**Kick-off: reducer for the disposable tubing sets**

Our customers build single-use tubing sets for diagnostic and laboratory instruments. Each set needs a step from a pump line to a finer sample line. We need an in-line reducer to join the two soft tubes. Plan for 500,000 a year.

**What it joins**
- Pump line: 4.0 mm bore, 6.4 mm outside.
- Sample line: 2.4 mm bore, 4.0 mm outside.
- The usual tube is PVC of 70 Shore A. High-pressure sets use tube of 85 to 95 Shore A, tied at the joint.

**What it must do**
- An operator pushes either 70 Shore A tube on dry, by hand, with no more than 40 N.
- Each of these tubes then holds a straight pull of 25 N without a clamp.
- No leaks at 1.5 bar with plain 70 Shore A tube, or at 6 bar with the harder tied tube, from 5 to 50 °C.
- It passes 0.3 l/min of water with less than 0.05 bar lost.
- It survives 5 N sideways at either outer end.
- Operators must see bubbles inside it, and these must clear when the line is primed upright.

**Handling and room**
- It is handled in wet gloves and must not spin in the fingers.
- Some customers load it by machine, in V-jaws 3 mm wide. The push must not rely on the friction of the jaws.
- The instrument's clip space allows 30 mm of length and 12 mm across.

**Environment**
- Water, saline, 70% ethanol and dilute bleach.
- One steam cycle at 121 °C in the finished set, with the line open and unpressurised.
- No glue or release agent may touch the sample.

**Cost**
Aim for 5 cents each, bagged, with tooling paid separately. Materials, processes and suppliers are open.

---

**What the two tubes demand**

1. *Load cases.* At 6 bar, pressure on the area of the large crest (5.28 mm across) pushes the tube off with 0.6 MPa × 21.9 mm² = 13 N. The 25 N pull is therefore the harder axial case. The sideways 5 N matters most at the small end, which has the thinner stem. Flow is decided there too, since the fitting's bore must be smaller than the 2.4 mm tube's.

2. *Let the tube be spring and seal.* Compression nuts would hold well, but two nuts and two ferrules make a five-piece product, which is hard to fit into 5 cents. A plain barb at each end needs one piece and no glue.

**Gripping without a clamp**

3. *One crest at each end.* Several small crests in a row are the familiar alternative. They would need a mould split along the barb, which leaves a seam across every sealing edge. With a single crest, an unsplit sleeve in the mould can form the nose, ramp and crest, then slide off the end. No seam then crosses the seal.

4. *Crests a third over the tube's bore.* They are 5.28 mm (1.32 times the bore) and 3.28 mm (1.37 times). Necks of 4.3 and 2.7 mm leave square back edges 0.49 and 0.29 mm high, which bite when the tube is pulled. A crest only 10% over the 4.0 mm bore would be 4.4 mm and stand just 0.05 mm above its neck. The price of the large stretch is a firmer push.

5. *A nose that finds the tube.* After rounding, the end faces are 3.7 and 2.3 mm across, so both start inside their tubes. A hollow ramp leaves the nose at 3° and steepens towards the crest.

6. *A second grip at the tube's end.* Behind each neck the stem flares to 5.4 or 3.3 mm, then blends into the flange with a 0.5 or 0.3 mm radius. The tube tightens again as it seats. The barbs are 10.15 and 6.3 mm long from flange to tip.

**Bore against wall**

7. *The small bore averages 1.93 mm.* Draft leaves 1.86 mm at its narrowest. There 0.3 l/min runs at 1.84 m/s, one velocity head is 0.017 bar, and two heads for entry, exit and friction make about 0.034 bar. A bore narrowing to 1.5 mm would lose about 0.08 bar on the same basis. The chosen bore leaves only 0.3 mm of wall where the small nose begins, and 0.13 mm at its rounded end.

8. *A stepped bore.* A single 1.93 mm bore right through would be over 12 diameters long. Melt pressure could bend one pin of that length, and two pins meeting halfway would still leave a narrow passage three times as long. Instead, a 3.1 mm mean bore runs 16.05 mm from the large tip, and the small bore runs 7.75 mm from the other. Both pins stay under six diameters long. A cone 0.35 mm long joins the bores inside the small-end flange, where there is plenty of material. Carried on into the small stem, the wide bore would break through the 2.7 mm neck. The cone has no square ledge to hold bubbles.

**Somewhere to hold it**

9. *Two flanges with a waist.* One flange could stop both tubes, but a machine would have to grip its rim by friction or clamp a stem. Two flanges, each 1.8 mm thick, trap the jaws. Between the low shoulders at their feet there is 3.7 mm, of which 3.4 mm is plain barrel, so a 3 mm jaw fits. It pushes on a shoulder backed by the flange.

10. *9.2 mm across the flanges.* Stretched over the 5.4 mm root, the large tube swells to about 7.4 mm outside. The flange still stands 0.9 mm proud of it for fingertips.

11. *Ten shallow flutes round each flange* are there to stop it spinning in a wet glove. They are 0.18 mm deep. The mould parts through two opposite lands, and the flutes beside them release with about 1.7° of draft. At 0.25 mm deep with the same radius they would lock in the tool.

**A clear resin that fills thin noses**

12. *Polymethylpentene (PMP).* It is water-clear, stands the listed fluids and bears unloaded steam at 121 °C. Polypropylene is milky in sections as thick as these flanges. Polycarbonate is clear, more than twice as strong and an estimated 0.4 cent a piece cheaper. However, alcohol can craze it under the tube's standing squeeze, and it flows less readily into 0.3 mm walls. I spend the 0.4 cent and design to PMP's yield of about 25 MPa.

**Making half a million a year**

13. *Injection moulding.* Turning from 9.2 mm bar would cut away about three quarters of the material and leave a bore to polish. An eight-cavity tool needs 62,500 shots a year.
- Two halves form the barrel, flanges and stems. The outer part of each flange face leans 1° to release.
- Unsplit polished bushes on slides form the noses, ramps and crests. The crest lands have 0.5° of draft, and the seam ends at the back of the crest.
- Two core pins meet in the bore, each with 0.5° of draft. They must pilot into each other so that no flash forms at the joint.
- The gate is on a land of the large-end flange, away from the seals. Melt runs from thick to thin, so the tips fill last and must be vented round the pins.
- The cavity allows for 1.6% shrinkage.

**Bought parts:** none. The tubes and ties belong to the customer's set.

**Building it into a tubing set**
1. Cut both tubes square and thread on any closed clamps.
2. Hold the flanges and push on the large tube until it stops.
3. Push on the small tube last, so its slender stem is handled least.
4. Tug each tube with about 10 N.
5. Tighten any ties behind the crests.
6. Leak-test, pack and sterilise.

**Check against the brief**
- *Both tube sizes:* met; each end enters its tube and stretches it by 32% or 37%.
- *Push under 40 N:* to be tested; estimates for dry 70 Shore A tube are 32 N and 16 N.
- *Hold 25 N:* to be tested; estimated break-away is 77 N and 35 N. At 35 N the small neck carries 35 / 2.7 mm² = 13 MPa, about half of yield.
- *Leaks at 1.5 and 6 bar, 5 to 50 °C:* to be tested, since the tube sets the limit. At 6 bar the thinnest edge sees 0.6 × 2.0 / (2 × 0.134) = 4.5 MPa.
- *Flow loss under 0.05 bar:* to be tested; estimate 0.034 bar.
- *5 N sideways:* to be tested. Notches aside, the small stem is worst about 2 mm from its flange: 5 N × 4.3 mm / 1.77 mm³ = 12 MPa, about half of yield at room temperature. A 25 N pull at the same time adds 25 / 3.4 mm² = 7 MPa, and the resin is weaker at 50 °C. Before release, both loads must be worked out against the grade's yield at that heat, counting the notch at the 0.1 mm corner behind the crest. If the stem falls short, it needs a thicker neck or a larger corner radius.
- *Visible bubbles that clear:* clear resin and polished tooling serve the first; priming is to be tested.
- *Wet gloves:* to be tested.
- *3 mm jaws, push not carried by friction:* met, with 3.4 mm of plain barrel and a shoulder at each end.
- *30 × 12 mm:* met, at 24.15 × 9.2 mm.
- *Fluids and steam:* to be tested in a finished set, because the tube squeezes a 0.37 mm neck wall while it is hot.
- *No glue or release agent:* no glue is needed; moulding must run without release agent.
- *5 cents:* not costed; resin, moulding and bagging have still to be priced. One piece, no assembly, eight cavities and 0.34 g of resin (about 406 mm³ × 0.83 mg/mm³) serve it.

**Trade-offs and open points**
- The thin noses depend on good venting and a free-flowing grade.
- The small stem is fragile sideways: 7 N at its tip already gives about 17 MPa. Its thickness stays open until the 50 °C sums are done.
- Tube of 85 to 95 Shore A will need much more push than 70 Shore A. It should be wetted, and the small stem kept straight. I haven't worked out that push; it must be set against the small neck's 2.7 mm² before hard tube is approved, and the neck thickened if it would yield.
- Nothing shuts off the flow, so the line must be drained before a tube is removed.

design.py (build123d, millimetres) builds the pieces and their assembly, and ends with product, the parts list, where each made piece names the folder of its shop programs. Its other words: order: each copy with the way it comes from, and how far; yearly: how many are made in a year; spec: the ratings, loads, sizes and flows of such a product.

FILE: design.py
from math import cos, radians, sin, tan
from typing import NamedTuple

from build123d import *


class Barb(NamedTuple):
    way: int  # the end of the X axis that it points to
    length: float  # flange to tip
    head: float  # tip to the back face of the crest
    land: float  # width of the crest
    nose: float  # length of the rounded lead-in
    root_d: float
    neck_d: float
    crest_d: float
    nose_d: float
    tip_d: float
    bore_d: float  # halfway along its core pin
    root_r: float
    edge_r: float  # at the tip and behind the crest


# Single barb for soft tubing of 5/32 in (4.0) bore
LARGE = Barb(way=1, length=10.15, head=3.9, land=0.25, nose=0.7, root_d=5.4, neck_d=4.3,
             crest_d=5.28, nose_d=4.15, tip_d=3.9, bore_d=3.1, root_r=0.5, edge_r=0.15)
# Single barb for soft tubing of 3/32 in (2.4) bore
SMALL = Barb(way=-1, length=6.3, head=2.45, land=0.15, nose=0.45, root_d=3.3, neck_d=2.7,
             crest_d=3.28, nose_d=2.6, tip_d=2.4, bore_d=1.93, root_r=0.3, edge_r=0.1)
RAMP_ANGLE = 3  # where the hollow ramp leaves the nose

GRIP_L = 7.7  # over both flanges
FLANGE_D, FLANGE_T = 9.2, 1.8
BARREL_D = 5.65
SHOULDER_D, SHOULDER_T, SHOULDER_R = 6.7, 0.2, 0.15
FLUTES, FLUTE_R, FLUTE_DEPTH = 10, 2.8, 0.18  # shallow enough to leave the mould
STEP_L = 0.35  # cone between the two bores
FACE_DRAFT = 1  # on the flanges' faces
CREST_DRAFT = 0.5  # on the crests' lands
CORE_DRAFT = 0.5  # in the bores

MATERIAL = "PMP"
RATED_BAR = 7  # the moulding's own rating; as with any barb, the tubing rates the line
TUG_N = 10  # the pull that checks a seated tube
SNAP_OFF = 2  # the hand's travel while a stretched tube springs off its barb

FACE_X = GRIP_L / 2
WAIST_X = FACE_X - FLANGE_T
STEP_X = -WAIST_X - STEP_L  # the narrow bore begins here
LENGTH = SMALL.length + GRIP_L + LARGE.length
AXIS_Z = FLANGE_D / 2


def tip_x(barb):
    return barb.way * (FACE_X + barb.length)


def heading(degrees):
    return cos(radians(degrees)), sin(radians(degrees))


def barb_profile(barb):
    """Half section of a stem and its barb, from the flange's face along +X."""
    back = barb.length - barb.head
    root, neck, edge = (0, barb.root_d / 2), (back, barb.neck_d / 2), (back, barb.crest_d / 2)
    crest = (back + barb.land, barb.crest_d / 2 - barb.land * tan(radians(CREST_DRAFT)))
    nose, tip = (barb.length - barb.nose, barb.nose_d / 2), (barb.length, barb.tip_d / 2)
    with BuildSketch(mode=Mode.PRIVATE) as profile:
        with BuildLine():
            TangentArc(neck, root, tangent=heading(180))
            Polyline(neck, edge, crest)
            TangentArc(nose, crest, tangent=heading(180 - RAMP_ANGLE))
            TangentArc(nose, tip, tangent=heading(-RAMP_ANGLE))
            Polyline(tip, (barb.length, 0), (-FLANGE_T / 2, 0), (-FLANGE_T / 2, barb.root_d / 2), root)
        make_face()
        fillet([profile.vertices().sort_by_distance(corner)[0] for corner in (neck, tip)], barb.edge_r)
    return profile.sketch


def bore_points(barb, inner_x):
    """Mouth and inner end of a drafted bore, as (x, radius)."""
    flare = abs(tip_x(barb) - inner_x) / 2 * tan(radians(CORE_DRAFT))
    return (tip_x(barb), barb.bore_d / 2 + flare), (inner_x, barb.bore_d / 2 - flare)


def make_reducer():
    lean = (FLANGE_D - SHOULDER_D) / 2 * tan(radians(FACE_DRAFT))
    with BuildPart() as reducer:
        # Barrel, with a shoulder and a flange at each end
        with BuildSketch() as grip:
            shoulder, foot = (WAIST_X - SHOULDER_T, SHOULDER_D / 2), (WAIST_X - SHOULDER_T, BARREL_D / 2)
            Polygon((0, 0), (FACE_X, 0), (FACE_X, SHOULDER_D / 2), (FACE_X - lean, FLANGE_D / 2),
                    (WAIST_X + lean, FLANGE_D / 2), (WAIST_X, SHOULDER_D / 2), shoulder, foot,
                    (0, BARREL_D / 2), align=None)
            fillet([grip.vertices().sort_by_distance(corner)[0] for corner in (shoulder, foot)], SHOULDER_R)
            mirror(about=Plane.YZ)
        revolve(axis=Axis.X)

        # Finger flutes round both flanges
        with BuildSketch(Plane.YZ):
            with PolarLocations(FLANGE_D / 2 - FLUTE_DEPTH + FLUTE_R, FLUTES):
                Circle(FLUTE_R)
        extrude(amount=FACE_X, both=True, mode=Mode.SUBTRACT)

        # Stems and barbs, blended into the flanges
        for barb in (LARGE, SMALL):
            root = (barb.way * FACE_X, 0, 0)
            with BuildSketch(Plane(root, x_dir=(barb.way, 0, 0), z_dir=(0, 0, barb.way))):
                add(barb_profile(barb))
            revolve(axis=Axis.X)
            circles = reducer.edges().filter_by(GeomType.CIRCLE).filter_by(lambda edge: edge.is_closed)
            fillet(min(circles, key=lambda circle: circle.distance_to(root)), barb.root_r)

        # Through bore, narrowing inside the small end's flange
        with BuildSketch():
            Polygon((tip_x(SMALL), 0), (tip_x(LARGE), 0), *bore_points(LARGE, -WAIST_X),
                    *reversed(bore_points(SMALL, STEP_X)), align=None)
        revolve(axis=Axis.X, mode=Mode.SUBTRACT)
    return reducer.part


if __name__ == "__main__":
    assembly = Compound(children=[
        Location((0, 0, AXIS_Z)) * make_reducer(),  # Reducer-1
    ])


def tube_acts(barb, tube, at_crest, at_root, seated, stretch):
    """Pushing a dry tube on up to the flange, tugging it, and pulling it off: mm against N.
    The tube is 70 Shore A (modulus 7.5 MPa, friction 0.8). Pushed, it swells and rides up the ramp; pulled, it necks
    down on the stem and the crest's edge bites. stretch: its last 10 mm, from the tug to where it breaks away."""
    common = {"mate": tube, "grip": "Reducer-1", "at": [barb.way * (FACE_X - FLANGE_T / 2), 0, FLANGE_D], "hold": tube,
              "source": "worked"}
    push = ["hoop stretch and friction of the tube on ramp, crest and stem"]
    pull = ["stretch of the free tube", "friction of the tube, necked down on the stem", "bite of the crest's back edge"]
    on = [[0, 0], [barb.nose, 0.5], [barb.head, at_crest], [barb.length - barb.root_r, at_root], [barb.length, seated]]
    tug = [[0, 0], stretch[0]]
    off = [[0, 0], *stretch, [stretch[-1][0] + SNAP_OFF, 0]]
    return [{"act": act, **common, "by": by, "from": 0, "to": curve[-1][0], "curve": curve}
            for act, by, curve in (("hose on barb", push, on), ("tug to check", pull, tug), ("hose off barb", pull, off))]


large_on, large_tug, large_off = tube_acts(LARGE, "tubing 4.0 x 6.4", at_crest=14, at_root=29, seated=32,
                                           stretch=[[0.7, TUG_N], [3.4, 38], [8.5, 77]])
small_on, small_tug, small_off = tube_acts(SMALL, "tubing 2.4 x 4.0", at_crest=7, at_root=15, seated=16,
                                           stretch=[[2, TUG_N], [4, 18], [10, 35]])
lift = {"act": "lift", "mate": "bench", "grip": "Reducer-1", "at": [0, 0, AXIS_Z], "by": ["weight"],
        "from": 0, "to": 30, "curve": [[0, 0.003], [30, 0.003]], "source": "worked"}

product = {
    "name": "Barbed reducer for 4.0 and 2.4 mm tubing",
    "yearly": 500000,
    "pieces": {"Reducer": {"folder": "reducer", "material": MATERIAL, "finish": "clear"}},
    "order": [{"put": ["Reducer-1"]}],
    "spec": {
        "size": [LENGTH, 9.1, FLANGE_D],  # narrower across Y, where a flute faces each side
        "grams": 0.34,
        "mates": [],
        "wetted": ["Reducer-1"],
        "meets": ["water", "ethanol", "bleach", "autoclave"],
        "range_c": [4, 121],  # up to the autoclave, with the line open
        "bar": RATED_BAR,
        "lines": [{"tubing": "70 Shore A, pushed on", "bar": 2, "range_c": [4, 60]},
                  {"tubing": "85 to 95 Shore A, tied behind the crests", "bar": RATED_BAR, "range_c": [4, 60]}],
        "flows": [{"of": "water", "bar": RATED_BAR, "bore": 1.9,  # nominal; the draft leaves 1.86 at the cone
                   "in": [tip_x(LARGE) - LARGE.nose, 0, AXIS_Z], "out": [tip_x(SMALL) + SMALL.nose, 0, AXIS_Z]}],
        "loads": [{"in": "Reducer-1", "bar": RATED_BAR}],
        "acts": [lift, large_on, small_on, large_tug, small_tug, large_off, small_off],
    },
}
